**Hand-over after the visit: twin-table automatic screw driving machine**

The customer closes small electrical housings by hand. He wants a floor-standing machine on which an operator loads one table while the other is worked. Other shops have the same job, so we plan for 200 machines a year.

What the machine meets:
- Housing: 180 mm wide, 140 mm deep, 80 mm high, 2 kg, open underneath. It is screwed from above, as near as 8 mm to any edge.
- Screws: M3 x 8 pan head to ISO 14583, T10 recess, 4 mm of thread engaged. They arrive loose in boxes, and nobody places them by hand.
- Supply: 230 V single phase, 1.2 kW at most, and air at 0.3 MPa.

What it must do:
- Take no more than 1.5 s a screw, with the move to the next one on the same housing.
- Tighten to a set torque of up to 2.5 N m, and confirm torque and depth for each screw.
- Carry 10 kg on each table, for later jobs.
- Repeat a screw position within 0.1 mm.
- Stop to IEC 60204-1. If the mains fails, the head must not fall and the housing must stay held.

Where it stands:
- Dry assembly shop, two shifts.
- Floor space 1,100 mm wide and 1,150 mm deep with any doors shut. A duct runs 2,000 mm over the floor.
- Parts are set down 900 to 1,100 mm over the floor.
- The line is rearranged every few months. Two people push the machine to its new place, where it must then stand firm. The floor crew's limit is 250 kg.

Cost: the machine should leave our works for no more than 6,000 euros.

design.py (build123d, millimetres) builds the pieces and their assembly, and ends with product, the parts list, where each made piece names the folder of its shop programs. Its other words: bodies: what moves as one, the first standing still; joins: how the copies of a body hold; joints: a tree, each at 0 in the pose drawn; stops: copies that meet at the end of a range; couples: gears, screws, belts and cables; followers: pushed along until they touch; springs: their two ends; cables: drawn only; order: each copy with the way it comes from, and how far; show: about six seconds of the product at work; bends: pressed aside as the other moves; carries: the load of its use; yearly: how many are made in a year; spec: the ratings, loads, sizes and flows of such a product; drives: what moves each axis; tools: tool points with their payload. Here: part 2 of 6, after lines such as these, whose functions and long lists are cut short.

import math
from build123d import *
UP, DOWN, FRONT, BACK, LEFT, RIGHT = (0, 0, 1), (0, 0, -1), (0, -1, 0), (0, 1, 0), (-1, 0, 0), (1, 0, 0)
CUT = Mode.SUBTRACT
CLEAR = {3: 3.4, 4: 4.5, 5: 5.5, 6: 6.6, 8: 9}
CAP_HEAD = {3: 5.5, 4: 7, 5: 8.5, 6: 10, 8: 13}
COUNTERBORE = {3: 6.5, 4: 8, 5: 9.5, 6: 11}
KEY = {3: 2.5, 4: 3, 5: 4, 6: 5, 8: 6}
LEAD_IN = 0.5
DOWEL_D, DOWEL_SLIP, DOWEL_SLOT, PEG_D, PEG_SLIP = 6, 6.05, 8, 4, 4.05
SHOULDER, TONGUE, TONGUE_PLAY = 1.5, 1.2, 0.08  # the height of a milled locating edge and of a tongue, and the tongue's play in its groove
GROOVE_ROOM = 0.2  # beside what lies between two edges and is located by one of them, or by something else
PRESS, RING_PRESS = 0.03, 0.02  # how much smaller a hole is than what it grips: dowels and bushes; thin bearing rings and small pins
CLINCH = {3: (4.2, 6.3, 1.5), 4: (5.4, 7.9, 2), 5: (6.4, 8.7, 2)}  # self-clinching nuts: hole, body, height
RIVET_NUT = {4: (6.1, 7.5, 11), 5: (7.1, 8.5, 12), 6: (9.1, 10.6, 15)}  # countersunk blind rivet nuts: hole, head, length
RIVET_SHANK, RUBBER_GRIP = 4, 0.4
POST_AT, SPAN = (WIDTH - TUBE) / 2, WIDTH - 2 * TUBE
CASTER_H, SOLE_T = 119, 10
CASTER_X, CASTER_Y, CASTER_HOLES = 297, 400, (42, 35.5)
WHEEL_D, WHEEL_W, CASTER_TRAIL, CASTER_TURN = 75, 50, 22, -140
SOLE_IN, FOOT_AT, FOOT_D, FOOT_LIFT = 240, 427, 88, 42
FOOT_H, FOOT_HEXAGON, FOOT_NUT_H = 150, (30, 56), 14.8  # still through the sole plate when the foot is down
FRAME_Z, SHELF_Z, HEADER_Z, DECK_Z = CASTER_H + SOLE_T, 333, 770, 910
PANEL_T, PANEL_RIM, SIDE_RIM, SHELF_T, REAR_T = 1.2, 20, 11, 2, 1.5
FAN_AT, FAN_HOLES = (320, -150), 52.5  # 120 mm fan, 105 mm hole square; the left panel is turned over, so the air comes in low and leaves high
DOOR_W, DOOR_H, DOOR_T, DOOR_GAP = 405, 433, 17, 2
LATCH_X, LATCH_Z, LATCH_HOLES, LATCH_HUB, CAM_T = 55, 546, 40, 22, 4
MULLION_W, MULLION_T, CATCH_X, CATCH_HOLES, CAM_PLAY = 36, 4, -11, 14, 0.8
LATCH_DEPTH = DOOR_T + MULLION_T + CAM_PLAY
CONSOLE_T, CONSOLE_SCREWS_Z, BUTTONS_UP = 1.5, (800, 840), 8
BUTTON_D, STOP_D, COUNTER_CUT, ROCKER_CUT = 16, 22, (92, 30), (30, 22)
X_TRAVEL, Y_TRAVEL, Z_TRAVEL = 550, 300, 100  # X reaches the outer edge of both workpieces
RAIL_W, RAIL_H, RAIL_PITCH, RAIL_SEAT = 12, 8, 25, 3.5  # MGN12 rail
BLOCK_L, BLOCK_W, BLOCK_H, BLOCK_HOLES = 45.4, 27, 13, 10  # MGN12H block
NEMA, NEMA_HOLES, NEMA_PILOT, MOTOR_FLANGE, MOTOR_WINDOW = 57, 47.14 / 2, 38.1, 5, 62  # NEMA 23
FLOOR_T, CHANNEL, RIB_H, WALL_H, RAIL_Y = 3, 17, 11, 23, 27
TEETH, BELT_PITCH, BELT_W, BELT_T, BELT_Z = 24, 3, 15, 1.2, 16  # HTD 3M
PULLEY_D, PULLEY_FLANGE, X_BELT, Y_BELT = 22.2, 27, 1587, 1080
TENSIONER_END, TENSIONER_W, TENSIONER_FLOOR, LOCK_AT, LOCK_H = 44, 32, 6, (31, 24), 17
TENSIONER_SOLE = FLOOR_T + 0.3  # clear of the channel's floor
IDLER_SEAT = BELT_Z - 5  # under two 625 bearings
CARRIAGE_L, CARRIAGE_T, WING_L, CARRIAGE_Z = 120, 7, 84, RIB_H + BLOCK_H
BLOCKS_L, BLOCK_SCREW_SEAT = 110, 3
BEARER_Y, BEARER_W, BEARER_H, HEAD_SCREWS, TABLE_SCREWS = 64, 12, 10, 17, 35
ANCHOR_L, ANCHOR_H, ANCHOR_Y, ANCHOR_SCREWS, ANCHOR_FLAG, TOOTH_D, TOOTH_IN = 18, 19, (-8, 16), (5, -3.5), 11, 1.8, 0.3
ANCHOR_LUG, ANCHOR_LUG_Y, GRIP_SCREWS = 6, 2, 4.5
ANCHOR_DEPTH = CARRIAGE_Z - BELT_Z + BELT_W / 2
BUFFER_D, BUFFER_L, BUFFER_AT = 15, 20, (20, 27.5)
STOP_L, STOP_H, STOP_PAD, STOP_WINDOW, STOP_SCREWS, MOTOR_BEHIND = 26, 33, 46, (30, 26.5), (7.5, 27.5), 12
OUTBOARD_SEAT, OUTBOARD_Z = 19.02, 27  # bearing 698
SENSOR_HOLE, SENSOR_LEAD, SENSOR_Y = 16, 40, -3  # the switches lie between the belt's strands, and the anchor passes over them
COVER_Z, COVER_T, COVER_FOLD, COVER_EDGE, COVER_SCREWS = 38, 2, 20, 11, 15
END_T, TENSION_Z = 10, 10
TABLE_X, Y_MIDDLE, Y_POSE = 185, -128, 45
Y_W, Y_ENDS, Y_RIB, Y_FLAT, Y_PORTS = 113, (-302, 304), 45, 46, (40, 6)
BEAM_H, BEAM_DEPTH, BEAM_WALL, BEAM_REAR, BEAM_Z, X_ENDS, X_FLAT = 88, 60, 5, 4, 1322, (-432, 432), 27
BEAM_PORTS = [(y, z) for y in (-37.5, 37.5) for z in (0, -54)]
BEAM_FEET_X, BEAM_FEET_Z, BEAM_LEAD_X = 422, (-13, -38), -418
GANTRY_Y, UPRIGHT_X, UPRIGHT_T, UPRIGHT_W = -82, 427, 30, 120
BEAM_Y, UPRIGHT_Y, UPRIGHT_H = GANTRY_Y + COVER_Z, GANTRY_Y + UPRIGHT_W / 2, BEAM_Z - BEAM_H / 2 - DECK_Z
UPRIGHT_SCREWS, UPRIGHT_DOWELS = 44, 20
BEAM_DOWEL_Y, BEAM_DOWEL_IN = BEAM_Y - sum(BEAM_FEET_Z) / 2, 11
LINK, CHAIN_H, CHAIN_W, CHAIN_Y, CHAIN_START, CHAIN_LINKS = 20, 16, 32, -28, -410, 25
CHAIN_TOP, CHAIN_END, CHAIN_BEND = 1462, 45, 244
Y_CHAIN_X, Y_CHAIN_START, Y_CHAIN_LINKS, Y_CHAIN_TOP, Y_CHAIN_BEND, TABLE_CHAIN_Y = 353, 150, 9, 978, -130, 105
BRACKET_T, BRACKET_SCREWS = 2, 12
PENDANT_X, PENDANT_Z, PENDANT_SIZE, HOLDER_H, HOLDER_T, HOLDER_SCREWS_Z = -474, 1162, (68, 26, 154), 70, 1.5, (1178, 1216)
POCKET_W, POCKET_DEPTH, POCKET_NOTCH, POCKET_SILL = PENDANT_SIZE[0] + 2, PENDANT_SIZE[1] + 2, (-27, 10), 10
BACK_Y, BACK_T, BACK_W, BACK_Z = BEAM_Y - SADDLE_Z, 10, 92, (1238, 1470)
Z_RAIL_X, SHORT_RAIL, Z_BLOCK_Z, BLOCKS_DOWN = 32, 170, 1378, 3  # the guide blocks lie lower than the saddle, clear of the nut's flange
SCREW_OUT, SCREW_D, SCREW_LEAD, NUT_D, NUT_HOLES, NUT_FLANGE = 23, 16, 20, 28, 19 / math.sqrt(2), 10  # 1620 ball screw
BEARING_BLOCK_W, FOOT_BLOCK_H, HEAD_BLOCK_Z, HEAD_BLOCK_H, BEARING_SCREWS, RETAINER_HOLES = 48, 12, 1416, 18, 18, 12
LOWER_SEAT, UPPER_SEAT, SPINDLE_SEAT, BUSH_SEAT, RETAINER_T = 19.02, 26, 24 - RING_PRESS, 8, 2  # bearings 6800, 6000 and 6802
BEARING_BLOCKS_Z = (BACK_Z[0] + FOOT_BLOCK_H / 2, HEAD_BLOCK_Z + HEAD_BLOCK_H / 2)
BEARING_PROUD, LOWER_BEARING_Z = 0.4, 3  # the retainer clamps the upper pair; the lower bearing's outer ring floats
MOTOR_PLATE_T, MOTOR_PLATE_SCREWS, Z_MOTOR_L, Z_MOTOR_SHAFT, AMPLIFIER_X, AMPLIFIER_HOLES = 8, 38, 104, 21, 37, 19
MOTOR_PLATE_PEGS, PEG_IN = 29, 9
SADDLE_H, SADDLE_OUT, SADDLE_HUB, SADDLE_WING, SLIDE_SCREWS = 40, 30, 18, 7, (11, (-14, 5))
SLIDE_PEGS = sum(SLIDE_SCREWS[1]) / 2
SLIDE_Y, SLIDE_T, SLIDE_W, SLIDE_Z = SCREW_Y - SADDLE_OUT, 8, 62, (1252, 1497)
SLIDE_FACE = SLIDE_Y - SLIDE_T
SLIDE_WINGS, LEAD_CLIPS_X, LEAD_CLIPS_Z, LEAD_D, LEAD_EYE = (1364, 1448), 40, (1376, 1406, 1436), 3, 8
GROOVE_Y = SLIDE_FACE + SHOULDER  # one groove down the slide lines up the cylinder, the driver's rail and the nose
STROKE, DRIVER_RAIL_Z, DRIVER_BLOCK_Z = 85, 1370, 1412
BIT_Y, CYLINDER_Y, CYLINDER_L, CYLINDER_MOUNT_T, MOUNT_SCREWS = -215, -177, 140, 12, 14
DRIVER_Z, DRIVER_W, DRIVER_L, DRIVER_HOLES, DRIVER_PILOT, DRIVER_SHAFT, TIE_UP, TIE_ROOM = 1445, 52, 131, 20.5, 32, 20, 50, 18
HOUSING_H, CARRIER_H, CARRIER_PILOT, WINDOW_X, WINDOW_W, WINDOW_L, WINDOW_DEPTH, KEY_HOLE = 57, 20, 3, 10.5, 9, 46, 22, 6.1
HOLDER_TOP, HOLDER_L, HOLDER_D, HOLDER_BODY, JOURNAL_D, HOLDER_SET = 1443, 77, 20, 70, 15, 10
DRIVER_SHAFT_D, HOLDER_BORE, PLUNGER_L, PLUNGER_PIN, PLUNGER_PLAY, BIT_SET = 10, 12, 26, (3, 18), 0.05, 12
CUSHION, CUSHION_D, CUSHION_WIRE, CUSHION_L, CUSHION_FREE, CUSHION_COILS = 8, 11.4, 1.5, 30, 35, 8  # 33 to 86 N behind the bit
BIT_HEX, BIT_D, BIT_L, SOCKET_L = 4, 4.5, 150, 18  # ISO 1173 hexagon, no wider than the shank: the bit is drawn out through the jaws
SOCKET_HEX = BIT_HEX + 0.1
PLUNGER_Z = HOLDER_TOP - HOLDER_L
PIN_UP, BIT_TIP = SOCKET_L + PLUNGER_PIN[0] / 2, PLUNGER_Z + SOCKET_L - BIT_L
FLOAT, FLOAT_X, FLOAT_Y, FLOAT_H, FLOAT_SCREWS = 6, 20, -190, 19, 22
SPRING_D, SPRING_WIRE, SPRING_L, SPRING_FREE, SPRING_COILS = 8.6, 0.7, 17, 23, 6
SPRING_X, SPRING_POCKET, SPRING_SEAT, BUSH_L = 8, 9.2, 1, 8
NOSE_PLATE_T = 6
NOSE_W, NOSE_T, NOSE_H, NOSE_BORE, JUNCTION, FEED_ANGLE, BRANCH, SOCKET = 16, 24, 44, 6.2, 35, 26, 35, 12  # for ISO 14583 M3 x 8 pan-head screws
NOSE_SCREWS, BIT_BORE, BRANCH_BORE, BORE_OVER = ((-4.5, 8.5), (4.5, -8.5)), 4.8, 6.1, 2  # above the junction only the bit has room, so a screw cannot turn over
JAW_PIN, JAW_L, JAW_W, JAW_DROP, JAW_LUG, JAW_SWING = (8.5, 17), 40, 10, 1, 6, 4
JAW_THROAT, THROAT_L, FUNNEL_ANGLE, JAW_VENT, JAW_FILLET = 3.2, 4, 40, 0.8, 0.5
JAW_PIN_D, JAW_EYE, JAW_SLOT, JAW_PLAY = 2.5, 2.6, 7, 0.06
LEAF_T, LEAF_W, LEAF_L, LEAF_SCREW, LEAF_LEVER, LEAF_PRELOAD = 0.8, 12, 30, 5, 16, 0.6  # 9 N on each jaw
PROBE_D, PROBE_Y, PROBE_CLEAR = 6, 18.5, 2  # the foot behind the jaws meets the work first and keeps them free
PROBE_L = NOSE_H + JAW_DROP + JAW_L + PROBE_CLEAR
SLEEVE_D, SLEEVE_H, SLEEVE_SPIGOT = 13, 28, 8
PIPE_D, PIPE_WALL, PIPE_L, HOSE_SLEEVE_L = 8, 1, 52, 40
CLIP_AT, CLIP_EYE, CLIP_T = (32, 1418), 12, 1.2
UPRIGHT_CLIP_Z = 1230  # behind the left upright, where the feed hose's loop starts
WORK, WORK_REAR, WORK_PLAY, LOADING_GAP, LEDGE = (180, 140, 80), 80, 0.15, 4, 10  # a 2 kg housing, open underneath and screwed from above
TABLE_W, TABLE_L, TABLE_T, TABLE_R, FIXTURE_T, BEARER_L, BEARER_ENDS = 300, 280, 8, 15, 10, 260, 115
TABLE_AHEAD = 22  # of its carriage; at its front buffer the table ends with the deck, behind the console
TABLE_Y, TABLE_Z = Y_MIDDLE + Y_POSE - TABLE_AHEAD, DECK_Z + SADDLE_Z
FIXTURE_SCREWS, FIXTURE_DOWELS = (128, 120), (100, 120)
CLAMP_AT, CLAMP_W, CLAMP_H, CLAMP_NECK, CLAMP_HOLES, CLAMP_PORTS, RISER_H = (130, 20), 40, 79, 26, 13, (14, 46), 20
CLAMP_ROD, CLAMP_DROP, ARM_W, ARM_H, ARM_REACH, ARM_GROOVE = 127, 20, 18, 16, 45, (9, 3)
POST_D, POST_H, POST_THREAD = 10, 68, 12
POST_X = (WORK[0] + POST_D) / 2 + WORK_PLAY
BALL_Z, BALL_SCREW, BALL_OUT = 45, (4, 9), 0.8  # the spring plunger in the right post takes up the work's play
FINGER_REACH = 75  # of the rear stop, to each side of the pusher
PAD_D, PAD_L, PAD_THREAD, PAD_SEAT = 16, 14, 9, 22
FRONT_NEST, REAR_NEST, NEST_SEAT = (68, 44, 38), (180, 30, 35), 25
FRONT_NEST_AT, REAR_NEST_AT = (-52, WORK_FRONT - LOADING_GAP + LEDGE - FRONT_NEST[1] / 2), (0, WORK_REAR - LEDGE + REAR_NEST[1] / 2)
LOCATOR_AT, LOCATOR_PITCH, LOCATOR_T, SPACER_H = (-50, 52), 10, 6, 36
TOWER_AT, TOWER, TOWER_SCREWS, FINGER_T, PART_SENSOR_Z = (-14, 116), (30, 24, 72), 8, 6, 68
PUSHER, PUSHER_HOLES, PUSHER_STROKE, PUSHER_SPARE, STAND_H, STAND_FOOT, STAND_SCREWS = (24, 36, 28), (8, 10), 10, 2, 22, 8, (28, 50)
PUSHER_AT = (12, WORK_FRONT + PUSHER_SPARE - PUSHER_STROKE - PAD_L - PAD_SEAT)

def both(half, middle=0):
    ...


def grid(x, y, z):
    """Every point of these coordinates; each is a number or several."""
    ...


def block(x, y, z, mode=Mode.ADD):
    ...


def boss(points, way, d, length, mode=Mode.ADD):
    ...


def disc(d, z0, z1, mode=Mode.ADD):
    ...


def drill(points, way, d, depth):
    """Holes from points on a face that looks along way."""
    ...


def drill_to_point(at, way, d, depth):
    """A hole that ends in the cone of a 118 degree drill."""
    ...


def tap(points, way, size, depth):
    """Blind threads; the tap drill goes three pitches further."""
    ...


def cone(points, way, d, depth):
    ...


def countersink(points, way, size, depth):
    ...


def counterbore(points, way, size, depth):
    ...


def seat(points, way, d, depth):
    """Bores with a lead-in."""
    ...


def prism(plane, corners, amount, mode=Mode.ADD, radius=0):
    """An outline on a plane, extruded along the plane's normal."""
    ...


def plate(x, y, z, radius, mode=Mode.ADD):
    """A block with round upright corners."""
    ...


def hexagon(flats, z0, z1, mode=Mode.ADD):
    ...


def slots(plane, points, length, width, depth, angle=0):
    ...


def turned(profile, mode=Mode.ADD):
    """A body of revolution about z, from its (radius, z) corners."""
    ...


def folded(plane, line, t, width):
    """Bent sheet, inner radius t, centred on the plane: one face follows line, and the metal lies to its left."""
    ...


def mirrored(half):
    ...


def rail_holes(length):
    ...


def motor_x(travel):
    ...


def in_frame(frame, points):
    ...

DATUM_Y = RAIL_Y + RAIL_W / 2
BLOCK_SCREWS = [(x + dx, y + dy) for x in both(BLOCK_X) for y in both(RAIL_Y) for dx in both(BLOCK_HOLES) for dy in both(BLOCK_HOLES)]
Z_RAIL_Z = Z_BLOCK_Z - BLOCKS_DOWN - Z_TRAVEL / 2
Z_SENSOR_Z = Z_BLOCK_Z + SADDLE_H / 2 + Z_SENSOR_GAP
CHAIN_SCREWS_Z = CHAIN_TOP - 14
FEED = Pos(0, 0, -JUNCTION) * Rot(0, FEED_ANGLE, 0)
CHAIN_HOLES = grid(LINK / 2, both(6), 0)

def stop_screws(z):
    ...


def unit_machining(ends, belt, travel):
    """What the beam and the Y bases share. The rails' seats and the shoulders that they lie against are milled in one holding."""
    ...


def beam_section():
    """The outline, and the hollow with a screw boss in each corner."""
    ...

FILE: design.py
def make_beam():
    outline, hollow = beam_section()
    with BuildPart() as part:
        prism(Plane.YZ.offset(X_ENDS[0]), outline, X_ENDS[1] - X_ENDS[0], radius=0.5)
        prism(Plane.YZ.offset(X_ENDS[0]), hollow, X_ENDS[1] - X_ENDS[0], CUT, 0.5)
        unit_machining(X_ENDS, X_BELT, X_TRAVEL)
        plate(both(MOTOR_WINDOW / 2, motor_x(X_TRAVEL)), both(MOTOR_WINDOW / 2), (-BEAM_DEPTH, BEAM_REAR - BEAM_DEPTH), 6, CUT)
        drill([(BEAM_LEAD_X, 0, -BEAM_DEPTH)], DOWN, 10.5, BEAM_REAR)
        drill(grid(both(BEAM_FEET_X), -BEAM_H / 2, BEAM_FEET_Z), FRONT, CLEAR[6], BEAM_WALL)
        drill(grid(both(BEAM_FEET_X), -BEAM_H / 2, sum(BEAM_FEET_Z) / 2), FRONT, DOWEL_SLIP, BEAM_WALL)
        drill(grid(both(BEAM_FEET_X), BEAM_H / 2, BEAM_FEET_Z), BACK, 11, BEAM_WALL)
        drill([(CHAIN_START + x, BEAM_H / 2, BEAM_Y - CHAIN_Y - y) for x, y, _ in CHAIN_HOLES], BACK, 3, BEAM_WALL)
        for end, way in zip(X_ENDS, (LEFT, RIGHT)):
            tap([(end, y, z) for y, z in BEAM_PORTS], way, 4, 13)
    return part.part


def cover(flat, length):
    edge = (flat + COVER_EDGE * math.cos(math.radians(COVER_FOLD)), -COVER_EDGE * math.sin(math.radians(COVER_FOLD)))
    folded(Plane.YZ, mirrored([edge, (flat, 0)]), COVER_T, length)
    drill(grid(both((length - END_T) / 2), both(COVER_SCREWS), 0), UP, CLEAR[3], COVER_T)


def make_y_cover():
    with BuildPart() as part:
        cover(Y_FLAT, Y_ENDS[1] - Y_ENDS[0] + 2 * END_T)
    return part.part


def make_beam_cover():
    with BuildPart() as part:
        cover(X_FLAT, X_ENDS[1] - X_ENDS[0] + 2 * END_T)
    return part.part


def end_plate(half, flat, bottom, ports):
    """Stands from x = 0 outward; its top follows the cover."""
    top = COVER_Z - COVER_T
    drop = (half - flat + 1) * math.tan(math.radians(COVER_FOLD))
    prism(Plane.YZ, mirrored([(flat - 1, top), (half, top - drop), (half, bottom)]), END_T)
    counterbore([(END_T, y, z) for y, z in ports], RIGHT, 4, END_T)
    tap(grid(END_T / 2, both(COVER_SCREWS), top), UP, 3, 8)


def make_y_front_plate():
    with BuildPart() as part:
        end_plate(Y_W / 2, Y_FLAT, 0, [(y, Y_PORTS[1]) for y in both(Y_PORTS[0])])
    return part.part


def make_y_rear_plate():
    with BuildPart() as part:
        add(make_y_front_plate())
        counterbore([(END_T, 0, TENSION_Z)], RIGHT, 5, END_T)
    return part.part


def make_beam_end():
    with BuildPart() as part:
        end_plate(BEAM_H / 2, X_FLAT, -BEAM_DEPTH, BEAM_PORTS)
        counterbore([(END_T, 0, TENSION_Z)], RIGHT, 5, END_T)
    return part.part


def make_end_stop():
    """Bridges the belt from x = 0 outward. It carries two buffers, props the cover, and over the motor holds the bearing on the shaft's end, which centres it."""
    top, half = COVER_Z - COVER_T, DATUM_Y - GROOVE_ROOM / 2
    with BuildPart() as part:
        block((0, STOP_L), both(half), (RIB_H, STOP_H))
        block((0, STOP_L), both(STOP_PAD / 2), (STOP_H, top))
        block((0, STOP_L), both(STOP_WINDOW[0] / 2), (RIB_H, STOP_WINDOW[1]), CUT)
        seat([(MOTOR_BEHIND, 0, STOP_WINDOW[1])], DOWN, OUTBOARD_SEAT, top - 2 - STOP_WINDOW[1])
        drill([(MOTOR_BEHIND, 0, top)], UP, 12, 2)
        counterbore(stop_screws(STOP_H), UP, 4, STOP_H - RIB_H)
        tap(grid(0, both(BUFFER_AT[0]), BUFFER_AT[1]), LEFT, 4, 10)
    return part.part


def make_tensioner():
    """Carries the idler; a screw draws it toward the end plate, and two in its slots lock it. Only its wings bear, on the rails' seats."""
    with BuildPart() as part:
        plate((-9, 20), both(TENSIONER_W / 2), (TENSIONER_SOLE, TENSIONER_FLOOR), 4)
        block((16, TENSIONER_END), both(TENSIONER_W / 2), (TENSIONER_SOLE, LOCK_H))
        plate((16, TENSIONER_END), both(31), (RIB_H, LOCK_H), 2)
        disc(8, TENSIONER_SOLE, IDLER_SEAT)
        disc(5, TENSIONER_SOLE, IDLER_SEAT, CUT)
        slots(Plane.XY.offset(LOCK_H), [(LOCK_AT[0], y) for y in both(LOCK_AT[1])], 14, CLEAR[4], LOCK_H - RIB_H)
        tap([(TENSIONER_END, 0, TENSION_Z)], RIGHT, 5, 20)
    return part.part


def anchor_teeth():
    return [((k - 2.5) * BELT_PITCH, PULLEY_D / 2 - TOOTH_IN, ANCHOR_LUG) for k in range(6)]


def grip_screws(y):
    return grid(both(GRIP_SCREWS), y, ANCHOR_LUG / 2)


def make_belt_anchor():
    """A slit clamp: the belt lies edge-on in its teeth, and two screws across the slit squeeze it. The flat underside trips the switches."""
    length, (inner, outer), belt = both(ANCHOR_L / 2), ANCHOR_Y, PULLEY_D / 2
    with BuildPart() as part:
        block(length, ANCHOR_Y, (-ANCHOR_FLAG, 0))
        block(length, (SENSOR_Y + 7.5, outer), (-ANCHOR_H, 0))
        block(length, (ANCHOR_LUG_Y, outer), (0, ANCHOR_LUG))
        drill(anchor_teeth(), UP, TOOTH_D, ANCHOR_LUG + ANCHOR_DEPTH)
        block(length, (belt, belt + BELT_T), (-ANCHOR_DEPTH, ANCHOR_LUG), CUT)
        drill(grip_screws(outer), BACK, CLEAR[3], outer - belt)
        drill(grip_screws(outer), BACK, 3, outer - ANCHOR_LUG_Y)
        drill(grid(both(ANCHOR_SCREWS[0]), ANCHOR_SCREWS[1], 0), UP, 3, ANCHOR_FLAG)
    return part.part


def make_carriage():
    side, wing = RAIL_Y + BLOCK_W / 2 + 1, BEARER_Y + BEARER_W / 2
    with BuildPart() as part:
        half = [(WING_L / 2, wing), (WING_L / 2, side + 1), (CARRIAGE_L / 2, side + 1), (CARRIAGE_L / 2, -side - 1), (WING_L / 2, -side - 1), (WING_L / 2, -wing)]
        prism(Plane.XY, mirrored(half), CARRIAGE_T, radius=5.5)
        plate(both(ANCHOR_L / 2 + 2), (ANCHOR_LUG_Y - 1.5, ANCHOR_Y[1] + 5), (0, CARRIAGE_T), 3, CUT)
        drill([(x, y, CARRIAGE_T) for x, y in BLOCK_SCREWS], UP, CLEAR[3], CARRIAGE_T)
        drill([(x, y, CARRIAGE_T) for x, y in BLOCK_SCREWS], UP, COUNTERBORE[3], CARRIAGE_T - BLOCK_SCREW_SEAT)
        countersink(grid(both(ANCHOR_SCREWS[0]), ANCHOR_SCREWS[1], CARRIAGE_T), UP, 3, CARRIAGE_T)
        drill(grid(both(TABLE_SCREWS), both(BEARER_Y), CARRIAGE_T), UP, 5, CARRIAGE_T)
        drill(grid(both(HEAD_SCREWS), both(BEARER_Y), CARRIAGE_T), UP, CLEAR[5], CARRIAGE_T)  # the head is screwed on from behind, and comes off whole
        drill(grid(0, both(BEARER_Y), CARRIAGE_T), UP, DOWEL_SLIP, CARRIAGE_T)
    return part.part


def make_head_bearer():
    with BuildPart() as part:
        block(both(WING_L / 2), both(BEARER_W / 2), (0, BEARER_H))
        drill(grid(both(HEAD_SCREWS), 0, BEARER_H), UP, CLEAR[5], BEARER_H)
        drill([(0, 0, BEARER_H)], UP, CLEAR[6], BEARER_H)
    return part.part


def make_table_bearer():
    with BuildPart() as part:
        block(both(BEARER_L / 2), both(BEARER_W / 2), (0, BEARER_H))
        drill(grid(both(TABLE_SCREWS, TABLE_AHEAD), 0, BEARER_H), UP, CLEAR[5], BEARER_H)
        drill(grid(both(BEARER_ENDS), 0, BEARER_H), UP, 5, BEARER_H)
    return part.part


def upright(side):
    """side is 1 on the right, -1 on the left."""
    block(both(UPRIGHT_T / 2), both(UPRIGHT_W / 2), (0, UPRIGHT_H))
    tap(grid(side * (POST_AT - UPRIGHT_X), both(UPRIGHT_SCREWS), 0), DOWN, 8, 19)
    drill(grid(0, both(UPRIGHT_DOWELS), 0), DOWN, DOWEL_SLIP, 10)
    tap(grid(side * (BEAM_FEET_X - UPRIGHT_X), [BEAM_Y - z - UPRIGHT_Y for z in BEAM_FEET_Z], UPRIGHT_H), UP, 6, 14)
    drill([(side * (BEAM_FEET_X - UPRIGHT_X), BEAM_DOWEL_Y - UPRIGHT_Y, UPRIGHT_H)], UP, DOWEL_D - PRESS, BEAM_DOWEL_IN + 1)


def make_right_upright():
    with BuildPart() as part:
        upright(1)
    return part.part


def make_left_upright():
    with BuildPart() as part:
        upright(-1)
        tap(grid(0, -UPRIGHT_W / 2, [z - DECK_Z for z in HOLDER_SCREWS_Z]), FRONT, 4, 11)
        tap([(0, UPRIGHT_W / 2, UPRIGHT_CLIP_Z - DECK_Z)], BACK, 4, 11)
    return part.part


def make_pendant_holder():
    """Its origin is the upright's inner front corner, at the height of the shelf that the pendant stands on."""
    t, middle = HOLDER_T, PENDANT_X + UPRIGHT_X - UPRIGHT_T / 2
    with BuildPart() as part:
        folded(Plane.XY.offset(t + HOLDER_H / 2), [(middle - POCKET_W / 2 - t, -t), (2 * t, -t), (2 * t, 90)], t, HOLDER_H)
        folded(Plane.YZ.offset(middle), [(-t - POCKET_DEPTH, -t), (0, -t), (0, 10)], t, PENDANT_SIZE[0] - 6)
        drill(grid(-UPRIGHT_T / 2, -t, [z - PENDANT_Z for z in HOLDER_SCREWS_Z]), FRONT, CLEAR[4], t)
    return part.part


def make_pendant_pocket():
    """Welded to the holder by its two edges. It takes the pendant's lower half, and leaves its keys free."""
    t, half = HOLDER_T, POCKET_W / 2 + HOLDER_T
    with BuildPart() as part:
        folded(Plane.XY.offset(t + HOLDER_H / 2), [(-half, 0), (-half, -POCKET_DEPTH - t), (half, -POCKET_DEPTH - t), (half, 0)], t, HOLDER_H)
        prism(Plane.XZ.offset(POCKET_DEPTH), [(POCKET_NOTCH[0], POCKET_SILL), (POCKET_NOTCH[1], POCKET_SILL), (POCKET_NOTCH[1], 2 * HOLDER_H), (POCKET_NOTCH[0], 2 * HOLDER_H)], t, CUT, 3)
    return part.part


def make_head_chain_bracket():
    reach = CHAIN_Y - BACK_Y
    with BuildPart() as part:
        folded(Plane.YZ.offset(10), [(reach + CHAIN_W / 2, 0), (0, 0), (0, -22)], BRACKET_T, 64)
        drill(grid(both(BRACKET_SCREWS), 0, CHAIN_SCREWS_Z - CHAIN_TOP), FRONT, CLEAR[4], BRACKET_T)
        drill([(CHAIN_END - 2 * LINK + x, reach + y, 0) for x, y, _ in CHAIN_HOLES], UP, CLINCH[3][0], BRACKET_T)
    return part.part


def make_table_chain_bracket():
    reach, drop = Y_CHAIN_X - TABLE_X - TABLE_W / 2, Y_CHAIN_TOP - TABLE_Z
    with BuildPart() as part:
        folded(Plane.XZ, [(reach + CHAIN_W / 2, 0), (0, 0), (0, -drop - 3)], BRACKET_T, 2 * LINK)
        drill(grid(0, both(BRACKET_SCREWS), TABLE_T / 2 - drop), LEFT, CLEAR[4], BRACKET_T)
        drill([(reach + y, side * (LINK - x), 0) for x, y, _ in CHAIN_HOLES for side in (-1, 1)], UP, CLINCH[3][0], BRACKET_T)
    return part.part


# Head

def guide_groove(width):
    """The walls of a groove for a rail or a block, which is pushed against the left one as it is screwed down."""
    return (-width / 2, width / 2 + GROOVE_ROOM)


def make_back_plate():
    """Lies in the X carriage's frame: y is the height over the beam's middle. The rails lie against its shoulders, and both bearing blocks against one wall of its groove."""
    def up(heights):
        return [z - BEAM_Z for z in heights]
    t = BACK_T
    with BuildPart() as part:
        block(both(BACK_W / 2), up(BACK_Z), (0, t + SHOULDER))
        block(both(Z_RAIL_X + RAIL_W / 2), up(BACK_Z), (t, t + SHOULDER), CUT)
        block(guide_groove(BEARING_BLOCK_W), up(BACK_Z), (t - SHOULDER, t), CUT)
        drill(grid(both(HEAD_SCREWS), both(BEARER_Y), t), UP, 5, t)
        drill(grid(0, both(BEARER_Y), t), UP, DOWEL_D - PRESS, t)
        drill(grid(both(Z_RAIL_X), up(Z_RAIL_Z + z for z in rail_holes(SHORT_RAIL)), t), UP, 3, t)
        drill(grid(both(BRACKET_SCREWS), up([CHAIN_SCREWS_Z]), t) + grid(CLIP_AT[0], up(CLIP_AT[1:]), t), UP, 4, t)
        drill(grid(-Z_RAIL_X, up([Z_SENSOR_Z + SENSOR_HOLE]), t), UP, 3, t)
        drill(grid(both(BEARING_SCREWS), up(BEARING_BLOCKS_Z), t), UP, CLEAR[4], t)
        tap(grid(both(MOTOR_PLATE_SCREWS), up(BACK_Z[1:]), t / 2), BACK, 5, 14)
        drill(grid(both(MOTOR_PLATE_PEGS), up(BACK_Z[1:]), t / 2), BACK, PEG_D - RING_PRESS, PEG_IN + 1)
    return part.part


def bearing_block(height, relief=0):
    back = SCREW_OUT + SHOULDER
    block(both(BEARING_BLOCK_W / 2), (-19, back), (0, height - relief))
    tap(grid(both(BEARING_SCREWS), back, height / 2), BACK, 4, 13)


def make_lower_bearing_block():
    with BuildPart() as part:
        bearing_block(FOOT_BLOCK_H)
        seat([(0, 0, FOOT_BLOCK_H)], UP, LOWER_SEAT, FOOT_BLOCK_H - LOWER_BEARING_Z + 1)
        disc(16.5, 0, FOOT_BLOCK_H, CUT)
    return part.part


def make_upper_bearing_block():
    top = HEAD_BLOCK_H - BEARING_PROUD
    with BuildPart() as part:
        bearing_block(HEAD_BLOCK_H, BEARING_PROUD)
        seat([(0, 0, top)], UP, UPPER_SEAT, 16 - BEARING_PROUD)
        disc(22, 0, top, CUT)
        tap(grid(both(RETAINER_HOLES), both(RETAINER_HOLES), top), UP, 3, 7)
    return part.part


def make_bearing_retainer():
    with BuildPart() as part:
        plate(both(17), both(17), (0, RETAINER_T), 4)
        disc(22, 0, RETAINER_T, CUT)
        drill(grid(both(RETAINER_HOLES), both(RETAINER_HOLES), RETAINER_T), UP, CLEAR[3], RETAINER_T)
    return part.part


def make_motor_plate():
    t = MOTOR_PLATE_T
    with BuildPart() as part:
        plate(both(BACK_W / 2), (-NEMA / 2, SCREW_OUT + BACK_T), (0, t), 2)
        seat([(0, 0, t)], UP, NEMA_PILOT, t)
        drill(grid(both(NEMA_HOLES), both(NEMA_HOLES), t), UP, 4, t)
        drill(grid(both(MOTOR_PLATE_SCREWS), SCREW_OUT + BACK_T / 2, t), UP, CLEAR[5], t)
        drill(grid(both(MOTOR_PLATE_PEGS), SCREW_OUT + BACK_T / 2, t), UP, PEG_SLIP, t)
        drill(grid(AMPLIFIER_X, both(AMPLIFIER_HOLES, -3), t), UP, 3, t)
    return part.part


def saddle_screws(y):
    return [(x + dx, y, z) for x in both(Z_RAIL_X) for dx in both(BLOCK_HOLES) for z in both(BLOCK_HOLES, -BLOCKS_DOWN)]


def make_z_saddle():
    """Holds the ball nut, and bridges the two guide blocks."""
    back, half = SCREW_OUT - BLOCK_H, SADDLE_H / 2
    with BuildPart() as part:
        block(both(SADDLE_HUB), (-SADDLE_OUT, SADDLE_HUB), both(half))
        block(both(BACK_W / 2), (back - SADDLE_WING, back), both(half))
        seat([(0, 0, half)], UP, NUT_D, SADDLE_H)
        tap(grid(both(NUT_HOLES), both(NUT_HOLES), half), UP, 5, 12)
        drill(saddle_screws(back), BACK, CLEAR[3], SADDLE_WING)
        tap(grid(both(SLIDE_SCREWS[0]), -SADDLE_OUT, SLIDE_SCREWS[1]), FRONT, 4, 10)
        drill(grid(both(SLIDE_SCREWS[0]), -SADDLE_OUT, SLIDE_PEGS), FRONT, PEG_D - RING_PRESS, PEG_IN + 1)
    return part.part


def slide_rear_screws():
    return grid(both(FLOAT_SCREWS), SLIDE_Z[0] + FLOAT_H / 2 - Z_BLOCK_Z, 0) + grid(both(MOUNT_SCREWS), SLIDE_Z[1] - CYLINDER_MOUNT_T / 2 - Z_BLOCK_Z, 0)


def make_z_slide():
    """y is the height over the saddle's middle, z looks to the front."""
    t, half, wing = SLIDE_T, SLIDE_W / 2, BACK_W / 2
    bottom, top, low, high = (z - Z_BLOCK_Z for z in (*SLIDE_Z, *SLIDE_WINGS))
    with BuildPart() as part:
        prism(Plane.XY, mirrored([(half, top), (half, high), (wing, high), (wing, low), (half, low), (half, bottom)]), t, radius=4.5)
        block(guide_groove(RAIL_W), (bottom, top), (t - SHOULDER, t), CUT)
        countersink(grid(both(SLIDE_SCREWS[0]), SLIDE_SCREWS[1], t), UP, 4, t)
        drill(grid(both(SLIDE_SCREWS[0]), SLIDE_PEGS, t), UP, PEG_SLIP, t)
        countersink(slide_rear_screws(), DOWN, 4, t)
        drill(grid(0, [DRIVER_RAIL_Z - Z_BLOCK_Z + z for z in rail_holes(SHORT_RAIL)], t), UP, 3, t)
        drill(grid(LEAD_CLIPS_X, [z - Z_BLOCK_Z for z in LEAD_CLIPS_Z], t), UP, 4, t)
    return part.part


def tongue(back, z):
    """Lies in the slide's groove."""
    left, right = guide_groove(RAIL_W)
    block((left + TONGUE_PLAY / 2, right - TONGUE_PLAY / 2), (back, back + TONGUE), z)


def make_cylinder_mount():
    back, t = SLIDE_FACE - CYLINDER_Y, CYLINDER_MOUNT_T
    with BuildPart() as part:
        plate(both(20), (-10.5, back), (-t, 0), 2)
        tongue(back, (-t, 0))
        disc(16, -t, 0, CUT)  # M16 x 1.5, the nose of an ISO 6432 cylinder
        tap(grid(both(MOUNT_SCREWS), back, -t / 2), BACK, 4, 10)
    return part.part


def housing_screws(y):
    return grid(both(BLOCK_HOLES), y, both(BLOCK_HOLES, DRIVER_BLOCK_Z - DRIVER_Z))


def make_driver_housing():
    """A groove in its back takes the guide block. The key reaches the block's screws and the bit holder through its two windows."""
    half, back = DRIVER_W / 2, GROOVE_Y - BLOCK_H - BIT_Y
    with BuildPart() as part:
        plate(both(half), (-half, back + SHOULDER), (-HOUSING_H, 0), 2)
        block(guide_groove(BLOCK_W), (back, back + SHOULDER), (-HOUSING_H, 0), CUT)
        seat([(0, 0, 0)], UP, DRIVER_PILOT, HOUSING_H)
        slots(Plane.XZ.offset(half), [(x, -7 - WINDOW_L / 2) for x in both(WINDOW_X)], WINDOW_L, WINDOW_W, WINDOW_DEPTH, 90)
        drill(housing_screws(0), FRONT, KEY_HOLE, back - 22)
        drill(housing_screws(0), FRONT, CLEAR[3], back)
        tap(grid(both(DRIVER_HOLES), both(DRIVER_HOLES), 0), UP, 4, 9)
        tap(grid(both(DRIVER_HOLES), both(DRIVER_HOLES), -HOUSING_H), DOWN, 4, 11)
        tap([(0, CYLINDER_Y - BIT_Y, 0)], UP, 6, 12)
    return part.part


def make_spindle_carrier():
    with BuildPart() as part:
        plate(both(DRIVER_W / 2 + 1), both(DRIVER_W / 2 + 1), (-CARRIER_H, 0), 3)
        disc(DRIVER_PILOT - 0.05, 0, CARRIER_PILOT)
        disc(21, -CARRIER_H, CARRIER_PILOT, CUT)
        seat([(0, 0, -CARRIER_H)], DOWN, SPINDLE_SEAT, 5)
        drill([(DRIVER_W / 2 + 1, 0, PLUNGER_Z + BIT_SET - DRIVER_Z + HOUSING_H)], RIGHT, CLEAR[5], DRIVER_W / 2)  # for the key to the bit's screw
        counterbore(grid(both(DRIVER_HOLES), both(DRIVER_HOLES), -CARRIER_H), DOWN, 4, CARRIER_H)
    return part.part


def holder_profile():
    r, journal = HOLDER_D / 2, (JOURNAL_D - 0.02) / 2
    return [(r - LEAD_IN, 0), (r, -LEAD_IN), (r, -HOLDER_BODY), (journal, -HOLDER_BODY), (journal, LEAD_IN - HOLDER_L), (journal - LEAD_IN, -HOLDER_L)]


def make_bit_holder():
    """Sits on the motor's shaft, with a set screw on the flat. The sprung plunger slides in its lower bore, and two slots drive the plunger's pin."""
    width = PLUNGER_PIN[0] + PLUNGER_PLAY
    with BuildPart() as part:
        turned([(0, 0), *holder_profile(), (0, -HOLDER_L)])
        disc(DRIVER_SHAFT_D, DRIVER_Z - DRIVER_SHAFT - HOLDER_TOP, 0, CUT)
        disc(HOLDER_BORE, -HOLDER_L, PLUNGER_L + CUSHION_L - HOLDER_L, CUT)
        slots(Plane.XZ.offset(HOLDER_D / 2), [(0, PIN_UP + CUSHION / 2 - HOLDER_L)], CUSHION + width, width, HOLDER_D, 90)
        drill([(0, -HOLDER_D / 2, -HOLDER_SET)], FRONT, 4, HOLDER_D / 2)
        drill([(HOLDER_D / 2, 0, BIT_SET - HOLDER_L)], RIGHT, CLEAR[3], HOLDER_D / 2)
    return part.part


def plunger_profile():
    r = (HOLDER_BORE - PLUNGER_PLAY) / 2
    return [(r - LEAD_IN, PLUNGER_L), (r, PLUNGER_L - LEAD_IN), (r, 0)]


def make_plunger():
    """The bit butts on its cross pin, and a set screw keeps it from dropping out."""
    with BuildPart() as part:
        turned([(0, PLUNGER_L), *plunger_profile(), (0, 0)])
        hexagon(SOCKET_HEX, 0, PLUNGER_L, CUT)
        drill([(HOLDER_BORE / 2, 0, PIN_UP)], RIGHT, PLUNGER_PIN[0] - RING_PRESS, HOLDER_BORE)
        drill([(0, -HOLDER_BORE / 2, BIT_SET)], FRONT, 3, HOLDER_BORE / 2)
    return part.part


def make_cushion_spring():
    with BuildPart() as part:
        disc(CUSHION_D, 0, CUSHION_L)
        disc(CUSHION_D - 2 * CUSHION_WIRE, 0, CUSHION_L, CUT)
    return part.part


def make_float_block():
    """Each rod runs in two bushes, one at either face; the springs have their own pockets."""
    back = SLIDE_FACE - FLOAT_Y
    with BuildPart() as part:
        plate(both(SLIDE_W / 2), (-10, back), (0, FLOAT_H), 2)
        tongue(back, (0, FLOAT_H))
        seat(grid(both(FLOAT_X), 0, FLOAT_H), UP, BUSH_SEAT, FLOAT_H)
        drill(grid(both(SPRING_X), 0, 0), DOWN, SPRING_POCKET, SPRING_L - FLOAT - SPRING_SEAT)
        tap(grid(both(FLOAT_SCREWS), back, FLOAT_H / 2), BACK, 4, 10)
    return part.part


def make_float_spring():
    with BuildPart() as part:
        disc(SPRING_D, 0, SPRING_L)
        disc(SPRING_D - 2 * SPRING_WIRE, 0, SPRING_L, CUT)
    return part.part


def nose_screws(z):
    """Two for the nose, and one for its foot."""
    return [(x, y, z) for x, y in (*NOSE_SCREWS, (0, PROBE_Y))]


def make_nose_plate():
    rods, t = FLOAT_Y - BIT_Y, NOSE_PLATE_T
    with BuildPart() as part:
        prism(Plane.XY, mirrored([(28, rods + 9), (28, rods - 9), (9, rods - 9), (9, -14)]), t, radius=3.5)
        seat([(0, 0, t)], UP, SLEEVE_SPIGOT, t)
        countersink(nose_screws(t), UP, 3, t)
        drill(grid(both(FLOAT_X), rods, t), UP, 5, t)
        drill(grid(both(SPRING_X), rods, t), UP, SPRING_POCKET, SPRING_SEAT)
    return part.part


def sleeve_profile():
    r, spigot, foot = SLEEVE_D / 2, (SLEEVE_SPIGOT + 0.04) / 2, -NOSE_PLATE_T - 3
    return [(r - LEAD_IN, SLEEVE_H), (r, SLEEVE_H - LEAD_IN), (r, 0), (spigot, 0), (spigot, foot + LEAD_IN), (spigot - LEAD_IN, foot)]


def make_bit_guide():
    profile = sleeve_profile()
    with BuildPart() as part:
        turned([(0, SLEEVE_H), *profile, (0, profile[-1][1])])
        disc(BIT_D + 0.2, profile[-1][1], SLEEVE_H, CUT)
    return part.part

def make_nose():
    """The screw comes down the slanted bore, which runs right to the axis, and drops into the jaws under the bit."""
    half, slant = NOSE_W / 2, math.radians(FEED_ANGLE)
    tip, mouth = in_frame(FEED, [(6.5, 0, BRANCH), (0, 0, BRANCH)])
    way = (math.sin(slant), 0, math.cos(slant))
    outline = [(-half, 0), (tip[0] + tip[2] / math.tan(slant), 0), (tip[0], tip[2]), (half, tip[2] - (tip[0] - half) / math.tan(slant)), (half, -NOSE_H), (-half, -NOSE_H)]
    with BuildPart() as part:
        prism(Plane.XZ.offset(-NOSE_T / 2), outline, NOSE_T)
        disc(BIT_BORE, -NOSE_H, 0, CUT)
        drill_to_point((0, 0, -NOSE_H), DOWN, NOSE_BORE, NOSE_H - JUNCTION + BORE_OVER)
        disc(SLEEVE_SPIGOT + 0.1, -3.5, 0, CUT)
        drill([mouth], way, BRANCH_BORE, BRANCH)
        drill_to_point(mouth, way, PIPE_D + 0.1, SOCKET)
        for side in (-1, 1):
            slots(Plane(origin=(0, side * NOSE_T / 2, 0), x_dir=(1, 0, 0), z_dir=(0, side, 0)), [(0, side * NOSE_H)], 2 * (NOSE_H - JAW_PIN[1] + 7), JAW_LUG + JAW_PLAY, JAW_SLOT, 90)
            tap([(0, side * NOSE_T / 2, -LEAF_SCREW)], (0, side, 0), 3, 5.5)
        drill(grid(-half, both(JAW_PIN[0]), -JAW_PIN[1]), LEFT, JAW_PIN_D - RING_PRESS, 2 * NOSE_W)
        tap(nose_screws(0)[:2], UP, 3, 7)
    return part.part


def jaw_bore():
    """Lead-in, bore, funnel and throat, as (radius, z) from the top down."""
    bore, throat = NOSE_BORE / 2, JAW_THROAT / 2
    funnel = (bore - throat) / math.tan(math.radians(FUNNEL_ANGLE / 2))
    return [(bore + LEAD_IN, 0), (bore, -3 * LEAD_IN), (bore, THROAT_L + funnel - JAW_L), (throat, THROAT_L - JAW_L), (throat, -JAW_L)]


def make_jaw(grinding_stock=0):
    """Half of the nozzle: the screw hangs by its head in the funnel until the bit parts the jaws, and the blast vents between them.
    The spring bears on the hump of its long arm, and shuts the arm on the floor of the nose's slot."""
    face, back, floor, lug = JAW_VENT / 2, JAW_PIN[0] + JAW_LUG / 2, NOSE_T / 2 - JAW_SLOT - grinding_stock, JAW_LUG / 2 + grinding_stock
    pin = NOSE_H + JAW_DROP - JAW_PIN[1]
    hump = pin - LEAF_LEVER
    with BuildPart() as part:
        prism(Plane.YZ.offset(-JAW_W / 2), [(face, 0), (back, 0), (back, -3), (5.5, -18), (5.5, 6 - JAW_L), (4, -JAW_L), (face, -JAW_L)], JAW_W)
        prism(Plane.YZ.offset(-lug), [(floor, 0), (back, 0), (back, hump - 4), (NOSE_T / 2 + LEAF_PRELOAD, hump), (back, hump + 4), (back, pin), (back - JAW_LUG, pin), (floor, pin - 6)], 2 * lug)
        fillet([e for e in part.edges().filter_by_position(Axis.Z, 0, 0) if abs(e.center().X) < lug + 0.1 and floor - 0.1 < e.center().Y < back - 0.1], JAW_FILLET)
        boss([(-lug, JAW_PIN[0], pin)], RIGHT, JAW_LUG, 2 * lug)
        turned([(0, 0), *jaw_bore(), (0, -JAW_L)], CUT)
        drill([(lug, JAW_PIN[0], pin)], RIGHT, JAW_EYE, 2 * lug)
    return part.part


def foot_profile():
    r = PROBE_D / 2
    return [(r - 1, -PROBE_L), (r, 1 - PROBE_L), (r, 0)]


def make_nose_foot():
    with BuildPart() as part:
        turned([(0, -PROBE_L), *foot_profile(), (0, 0)])
        tap([(0, 0, 0)], UP, 3, 8)
    return part.part


def make_jaw_spring():
    with BuildPart() as part:
        plate(both(LEAF_W / 2), (-LEAF_L, 4.5), (0, LEAF_T), 2)
        disc(CLEAR[3], 0, LEAF_T, CUT)
    return part.part


def make_feed_pipe():
    with BuildPart() as part:
        disc(PIPE_D, 0, PIPE_L)
        disc(PIPE_D - 2 * PIPE_WALL, 0, PIPE_L, CUT)
        cone([(0, 0, PIPE_L)], UP, PIPE_D - 2 * PIPE_WALL + 2 * LEAD_IN, LEAD_IN + 0.1)
    return part.part


# Tables and fixtures

def fixture_dowels(z):
    return [(-FIXTURE_DOWELS[0], -FIXTURE_DOWELS[1], z), (*FIXTURE_DOWELS, z)]


def make_table():
    t = TABLE_T
    with BuildPart() as part:
        plate(both(TABLE_W / 2), both(TABLE_L / 2), (0, t), TABLE_R)
        countersink(grid(both(BEARER_Y), both(TABLE_SCREWS, TABLE_AHEAD) + both(BEARER_ENDS), t), UP, 5, t)
        drill(grid(both(FIXTURE_SCREWS[0]), both(FIXTURE_SCREWS[1]), t), UP, 6, t)
        drill(fixture_dowels(t), UP, DOWEL_D - PRESS, t)
        for x, way in zip(both(TABLE_W / 2), (LEFT, RIGHT)):
            tap(grid(x, both(BRACKET_SCREWS, TABLE_CHAIN_Y), t / 2), way, 4, 10)
    return part.part


def riser_screws(z):
    return [(x + dx, CLAMP_AT[1] + dy, z) for x in both(CLAMP_AT[0]) for dx in both(CLAMP_HOLES) for dy in both(CLAMP_HOLES)]


def nest_screws(z):
    return grid(both(FRONT_NEST[0] / 3, FRONT_NEST_AT[0]), FRONT_NEST_AT[1], z) + grid(both(REAR_NEST[0] / 3, REAR_NEST_AT[0]), REAR_NEST_AT[1], z)


def pillar_screws(z):
    return grid(both(POST_X), CLAMP_AT[1], z) + grid(both(TOWER_SCREWS, TOWER_AT[0]), TOWER_AT[1], z)


def locator_screws(z):
    return grid(both(LOCATOR_PITCH, LOCATOR_AT[0]), LOCATOR_AT[1], z)


def stand_screws(z):
    return grid([PUSHER_AT[0] + x for x in STAND_SCREWS], PUSHER_AT[1], z)


def make_fixture_plate():
    t = FIXTURE_T
    with BuildPart() as part:
        plate(both(TABLE_W / 2), both(TABLE_L / 2), (-t, 0), TABLE_R)
        countersink(grid(both(FIXTURE_SCREWS[0]), both(FIXTURE_SCREWS[1]), 0), UP, 6, t)
        drill(fixture_dowels(0), UP, DOWEL_SLIP, t)
        countersink(riser_screws(-t), DOWN, 4, t)
        countersink(nest_screws(-t) + pillar_screws(-t), DOWN, 5, t)
        drill(locator_screws(0) + stand_screws(0), UP, 4, t)
    return part.part


def make_clamp_riser():
    with BuildPart() as part:
        plate(both(20), both(22), (0, RISER_H), 2)
        drill(grid(both(CLAMP_HOLES), both(CLAMP_HOLES), RISER_H), UP, CLEAR[4], RISER_H)
    return part.part


def make_clamp_arm():
    """The groove underneath takes the flats of the piston rod."""
    with BuildPart() as part:
        plate(both(ARM_W / 2), (-ARM_REACH - 9, 12), (0, ARM_H), 3)
        block(both(ARM_W / 2), both(ARM_GROOVE[0] / 2), (0, ARM_GROOVE[1]), CUT)
        drill([(0, 0, ARM_H)], UP, CLEAR[6], ARM_H)
        drill([(0, -ARM_REACH, ARM_H)], UP, 6, ARM_H)
    return part.part


def post_profile():
    r = POST_D / 2
    return [(r - 1.5, POST_H), (r, POST_H - 4), (r, LEAD_IN), (r - LEAD_IN, 0)]


def make_locating_post():
    with BuildPart() as part:
        turned([(0, POST_H), *post_profile(), (0, 0)])
        tap([(0, 0, 0)], DOWN, 5, POST_THREAD)
    return part.part


def make_sprung_post():
    """The ball in it presses the work against the other post."""
    with BuildPart() as part:
        add(make_locating_post())
        drill([(POST_D / 2 + 1, 0, BALL_Z)], RIGHT, BALL_SCREW[0], POST_D + 2)
    return part.part


def nest(size, side):
    """The work lies in the rebate, which opens to +y or -y by side."""
    plate(both(size[0] / 2), both(size[1] / 2), (0, size[2]), 3)
    block(both(size[0] / 2), (side * size[1] / 2, side * (size[1] / 2 - LEDGE)), (NEST_SEAT, size[2]), CUT)
    tap(grid(both(size[0] / 3), 0, 0), DOWN, 5, 17)


def make_front_nest():
    with BuildPart() as part:
        nest(FRONT_NEST, 1)
    return part.part


def make_rear_nest():
    with BuildPart() as part:
        nest(REAR_NEST, -1)
    return part.part


def make_locator_spacer():
    with BuildPart() as part:
        disc(POST_D, 0, SPACER_H)
        disc(CLEAR[4], 0, SPACER_H, CUT)
    return part.part


def make_side_locator():
    """Stands inside the work, and is set against a rib so that it goes in one way only."""
    with BuildPart() as part:
        plate(both(19), both(12), (0, LOCATOR_T), 3)
        slots(Plane.XY.offset(LOCATOR_T), [(x, 0) for x in both(LOCATOR_PITCH)], 12, CLEAR[4], LOCATOR_T, 90)
    return part.part


def make_stop_tower():
    with BuildPart() as part:
        block(both(TOWER[0] / 2), both(TOWER[1] / 2), (0, TOWER[2]))
        tap(grid(both(TOWER_SCREWS), 0, 0), DOWN, 5, 12)
        tap(grid(both(TOWER_SCREWS), 0, TOWER[2]), UP, 5, 12)
        tap([(0, -TOWER[1] / 2, PART_SENSOR_Z - SENSOR_HOLE)], FRONT, 3, 8)
    return part.part


def make_stop_finger():
    with BuildPart() as part:
        front = WORK_REAR - TOWER_AT[1]
        plate(both(15), (front, 14), (0, FINGER_T), 3)
        plate(both(FINGER_REACH, PUSHER_AT[0] - TOWER_AT[0]), (front, front + 14), (0, FINGER_T), 3)  # the work lies flat against this bar
        slots(Plane.XY.offset(FINGER_T), [(x, 0) for x in both(TOWER_SCREWS)], 16, CLEAR[5], FINGER_T, 90)
    return part.part


def pusher_screws(z):
    return [(-PUSHER_HOLES[0], -PUSHER_HOLES[1], z), (*PUSHER_HOLES, z)]


def make_pusher_stand():
    half, deep = PUSHER[0] / 2, PUSHER[1] / 2
    with BuildPart() as part:
        block((-half, STAND_SCREWS[1] + 10), both(deep), (0, STAND_FOOT))
        block(both(half), both(deep), (0, STAND_H))
        slots(Plane.XY.offset(STAND_FOOT), [(x, 0) for x in STAND_SCREWS], 20, CLEAR[4], STAND_FOOT, 90)
        tap(pusher_screws(STAND_H), UP, 3, 9)
    return part.part


def make_pusher_pad():
    with BuildPart() as part:
        turned([(0, PAD_L), (PAD_D / 2 - 1, PAD_L), (PAD_D / 2, PAD_L - 1), (PAD_D / 2, 0), (0, 0)])
        tap([(0, 0, 0)], DOWN, 4, PAD_THREAD)
    return part.part


# Standard parts

def shank(size, length):
    tip = min(0.12 * size, 0.6)
    return [(size / 2, tip - length), (size / 2 - tip, -length), (0, -length)]


def make_cap_screw(size, length):
    r = CAP_HEAD[size] / 2
    with BuildPart() as part:
        turned([(0, size), (0.9 * r, size), (r, 0.9 * size), (r, 0), (size / 2, 0), *shank(size, length)])
        hexagon(KEY[size], 0.45 * size, size, CUT)
    return part.part


def make_button_screw(size, length):
    r, h = 0.95 * size, 0.55 * size
    with BuildPart() as part:
        turned([(0, h), (0.41 * r, h), (0.9 * r, 0.4 * h), (r, 0.15 * h), (r, 0), (size / 2, 0), *shank(size, length)])
        hexagon(0.62 * size, 0.4 * h, h, CUT)
    return part.part


def make_sunk_screw(size, length):
    with BuildPart() as part:
        turned([(0, 0), (1.12 * size, 0), (size / 2, -0.62 * size), *shank(size, length)])
        hexagon(0.62 * size, -0.44 * size, 0, CUT)
    return part.part


def make_set_screw(size, length):
    with BuildPart() as part:
        turned([(0, 0), (size / 2, 0), *shank(size, length)])
        hexagon(size / 2, -2, 0, CUT)
    return part.part


def make_hex_bolt(size, length):
    with BuildPart() as part:
        turned([(0, 0), (size / 2, 0), *shank(size, length)])
        hexagon(CAP_HEAD[size], 0, 0.66 * size)
    return part.part


def make_shoulder_screw(head, height, d, length, size, thread):
    """Its origin is the shoulder that bears on the work."""
    with BuildPart() as part:
        turned([(0, length + height), (head / 2, length + height), (head / 2, length), (d / 2, length), (d / 2, 0), (size / 2, 0), *shank(size, thread)])
        hexagon(3, length + height - 2.5, length + height, CUT)
    return part.part


def make_nut(size, flats, height):
    with BuildPart() as part:
        hexagon(flats, 0, height)
        disc(size, 0, height, CUT)
    return part.part


def make_ring(bore, outside, height):
    with BuildPart() as part:
        disc(outside, 0, height)
        disc(bore, 0, height, CUT)
    return part.part


def make_inner_ring(bore, outside, height):
    return make_ring(bore, bore + 0.32 * (outside - bore), height)


def make_outer_ring(bore, outside, height):
    """With its shields, which stand back from the faces."""
    inner, rim = bore + 0.32 * (outside - bore) + 0.1, outside - 0.3 * (outside - bore)
    with BuildPart() as part:
        disc(outside, 0, height)
        disc(rim, 0, height, CUT)
        disc(rim, 0.3, height - 0.3)
        disc(inner, 0, height, CUT)
    return part.part


def make_dowel(d, length):
    with BuildPart() as part:
        disc(d, 0, length)
        chamfer(part.edges().filter_by(GeomType.CIRCLE), d / 10)
    return part.part


def make_diamond_pin(length, shank):
    """Above its shank only two lands on the x axis are left, so a pair of pins needs no exact pitch."""
    with BuildPart() as part:
        add(make_dowel(DOWEL_D, length))
        for side in (-1, 1):
            prism(Plane.XY.offset(shank), [(x, side * y) for x, y in mirrored([(1, 1.8), (4, 0), (4, 4)])], length, CUT)
    return part.part


def make_ball_plunger():
    """Its sleeve's front face is on z = 0; the key goes in at the back."""
    size, length = BALL_SCREW
    with BuildPart() as part:
        turned([(0, BALL_OUT), (0.6, 0.65), (1, 0.3), (1.2, 0), (size / 2, 0), *shank(size, length)])
        hexagon(2, -length, 2 - length, CUT)
    return part.part


def make_clinch_nut(size):
    hole, body, height = CLINCH[size]
    with BuildPart() as part:
        disc(body, 0, height)
        disc(hole, -0.9, 0)
        disc(size, -0.9, height, CUT)
    return part.part


def make_rivet_nut(size):
    """Its head lies flush at z = 0."""
    hole, head, length = RIVET_NUT[size]
    r, bore = size / 2, size / 2 + 0.1
    with BuildPart() as part:
        turned([(bore, 0), (head / 2, 0), (hole / 2, (hole - head) / 2), (hole / 2, -length), (r, -length), (r, -RIVET_SHANK), (bore, -RIVET_SHANK)])
    return part.part


def make_earth_stud():
    with BuildPart() as part:
        turned([(0, 0), (4.5, 0), (4.5, 1), (2, 1), (2, 8), (0, 8)])
    return part.part


# Bought units for the cabinet

def make_caster_plate():
    with BuildPart() as part:
        plate(both(53), both(46), (-4, 0), 6)
        drill(grid(both(CASTER_HOLES[0]), both(CASTER_HOLES[1]), 0), UP, CLEAR[8], 4)
        turned([(0, -4), (34, -4), (34, -12), (10, -12), (10, -18.2), (14, -18.2), (14, -21), (0, -21)])
    return part.part


def make_caster_fork():
    axle, side = WHEEL_D / 2 - CASTER_H, WHEEL_W / 2 + 2
    with BuildPart() as part:
        turned([(10.05, -12.1), (37, -12.1), (46, -18), (46, -34), (42, -34), (42, -22), (34, -18.1), (10.05, -18.1)])
        for x in (-side - 4, side):
            prism(Plane.YZ.offset(x), [(30, -24), (24, -45), (12 - CASTER_TRAIL, axle - 14), (-16 - CASTER_TRAIL, axle - 14), (-22 - CASTER_TRAIL, axle + 16), (-30, -24)], 4, radius=4)
        prism(Plane.YZ.offset(-15), [(-42, -25), (-75, -25), (-91, -8), (-94, -11), (-77, -29), (-42, -29)], 30)
        boss([(-side - 4, -CASTER_TRAIL, axle)], RIGHT, 12, 2 * side + 8)
        boss([(-side - 10, -CASTER_TRAIL, axle), (side + 4, -CASTER_TRAIL, axle)], RIGHT, 18, 6)
    return part.part


def make_caster_wheel():
    with BuildPart() as part:
        disc(WHEEL_D, -WHEEL_W / 2, WHEEL_W / 2)
        fillet(part.edges().filter_by(GeomType.CIRCLE), 9)
        disc(26, -WHEEL_W / 2 - 1.8, WHEEL_W / 2 + 1.8)
        disc(12.1, -WHEEL_W, WHEEL_W, CUT)
    return part.part


def make_foot():
    r = FOOT_D / 2
    with BuildPart() as part:
        turned([(0, 0), (r - 2, 0), (r, 2), (r, 7), (r - 10, 15), (19, 25), (15, 30), (8, 30), (8, FOOT_H), (0, FOOT_H)])
        hexagon(30, *FOOT_HEXAGON)
    return part.part


def make_latch_case():
    with BuildPart() as part:
        plate(both(13.5), both(46), (0, 5), 2)
        block(both(10), both(33), (-12, 0))
        boss([(0, LATCH_HUB, -12)], DOWN, 16, LATCH_DEPTH - 12.3)
        drill([(0, LATCH_HUB, 5)], UP, 10.1, LATCH_DEPTH + 5)
        drill(grid(0, both(LATCH_HOLES), 0), DOWN, 3, 4.5)
        block(both(11), (-29, -9), (3, 5), CUT)
    return part.part


def make_latch_button():
    with BuildPart() as part:
        block(both(11), (-29, -9), (3, 7))
    return part.part


def make_latch_handle():
    with BuildPart() as part:
        plate(both(11), (-29, 21), (7.2, 10), 2)
        disc(16, 5.1, 11)
        block(both(0.8), both(4), (9, 11), CUT)  # keyway
        disc(10, -LATCH_DEPTH, 5.1)
        block(both(3.5), both(3.5), (0.1 - LATCH_DEPTH - CAM_T, -LATCH_DEPTH))
        drill([(0, 0, 0.1 - LATCH_DEPTH - CAM_T)], DOWN, 4, 10)
    return part.part


def make_door_catch():
    with BuildPart() as part:
        plate(both(5.5), both(20), (0, DOOR_T - PANEL_T), 2)
        drill(grid(0, both(CATCH_HOLES), 0), DOWN, 3, 8)
    return part.part


def make_push_button(d, bezel, height):
    with BuildPart() as part:
        turned([(0, height), (bezel / 2 - 4, height), (bezel / 2 - 3, 2), (bezel / 2 - 1, 2), (bezel / 2, 1), (bezel / 2, 0), (d / 2, 0), (d / 2, -18), (d / 2 - 2, -18), (d / 2 - 2, -24), (0, -24)])
        for x in both(3):
            block(both(0.4, x), both(1.4), (-30, -24))
    return part.part


def make_stop_button():
    with BuildPart() as part:
        turned([(0, 24), (10, 23), (15, 21), (17, 17), (17, 13), (9, 11), (9, 6), (14, 6), (14, 0), (STOP_D / 2, 0), (STOP_D / 2, -16), (10, -16), (10, -36), (0, -36)])
        for x, y, _ in grid(both(4), both(4), 0):
            block(both(0.4, x), both(1.4, y), (-42, -36))
    return part.part


def snap_case(cut, bezel, depth):
    """A panel unit with a spring clip at each end."""
    half = cut[0] / 2 - 0.1
    plate(both(bezel[0] / 2), both(bezel[1] / 2), (0, 3), 2)
    block(both(half - 3), both(cut[1] / 2 - 0.1), (-depth, 0))
    for side in (-1, 1):
        clip = [(half - 3, -14), (half - 1.5, -14), (half + 0.6, -CONSOLE_T), (half, -CONSOLE_T), (half, -0.4), (half - 1, -0.4), (half - 2.3, -12), (half - 3, -12)]
        prism(Plane.XZ.offset(-5), [(side * x, z) for x, z in clip], 10)


def make_rocker_case():
    with BuildPart() as part:
        snap_case(ROCKER_CUT, (35, 29), 20)
        for x, y, _ in grid(both(5), both(6), 0):
            block(both(0.4, x), both(3, y), (-28, -20))
    return part.part


def make_rocker():
    with BuildPart() as part:
        prism(Plane.XZ.offset(-10), [(-13, 3), (13, 3), (13, 8), (0, 5), (-13, 4.5)], 20)
    return part.part


def make_counter():
    with BuildPart() as part:
        snap_case(COUNTER_CUT, (100, 38), 24)
        block((-43, -17), (2, 13), (2, 3), CUT)
        block((-8, 26), both(13), (2, 3), CUT)
        boss([*grid((-41, -30, -19), -9, 3), *grid((33, 42), (-9, 0, 9), 3)], UP, 6, 1)
    return part.part


def make_pane(x, y):
    with BuildPart() as part:
        block(x, y, (0, 1))
    return part.part


def make_fan_frame():
    with BuildPart() as part:
        plate(both(60), both(60), (0, 25), 5)
        disc(114, 0, 25, CUT)
        disc(42, 0, 4)
        block(both(58), both(2), (0, 3))
        block(both(2), both(58), (0, 3))
        disc(4, 4, 22)
        disc(8, 22, 24)
        drill(grid(both(FAN_HOLES), both(FAN_HOLES), 0), DOWN, 4, 25)
    return part.part
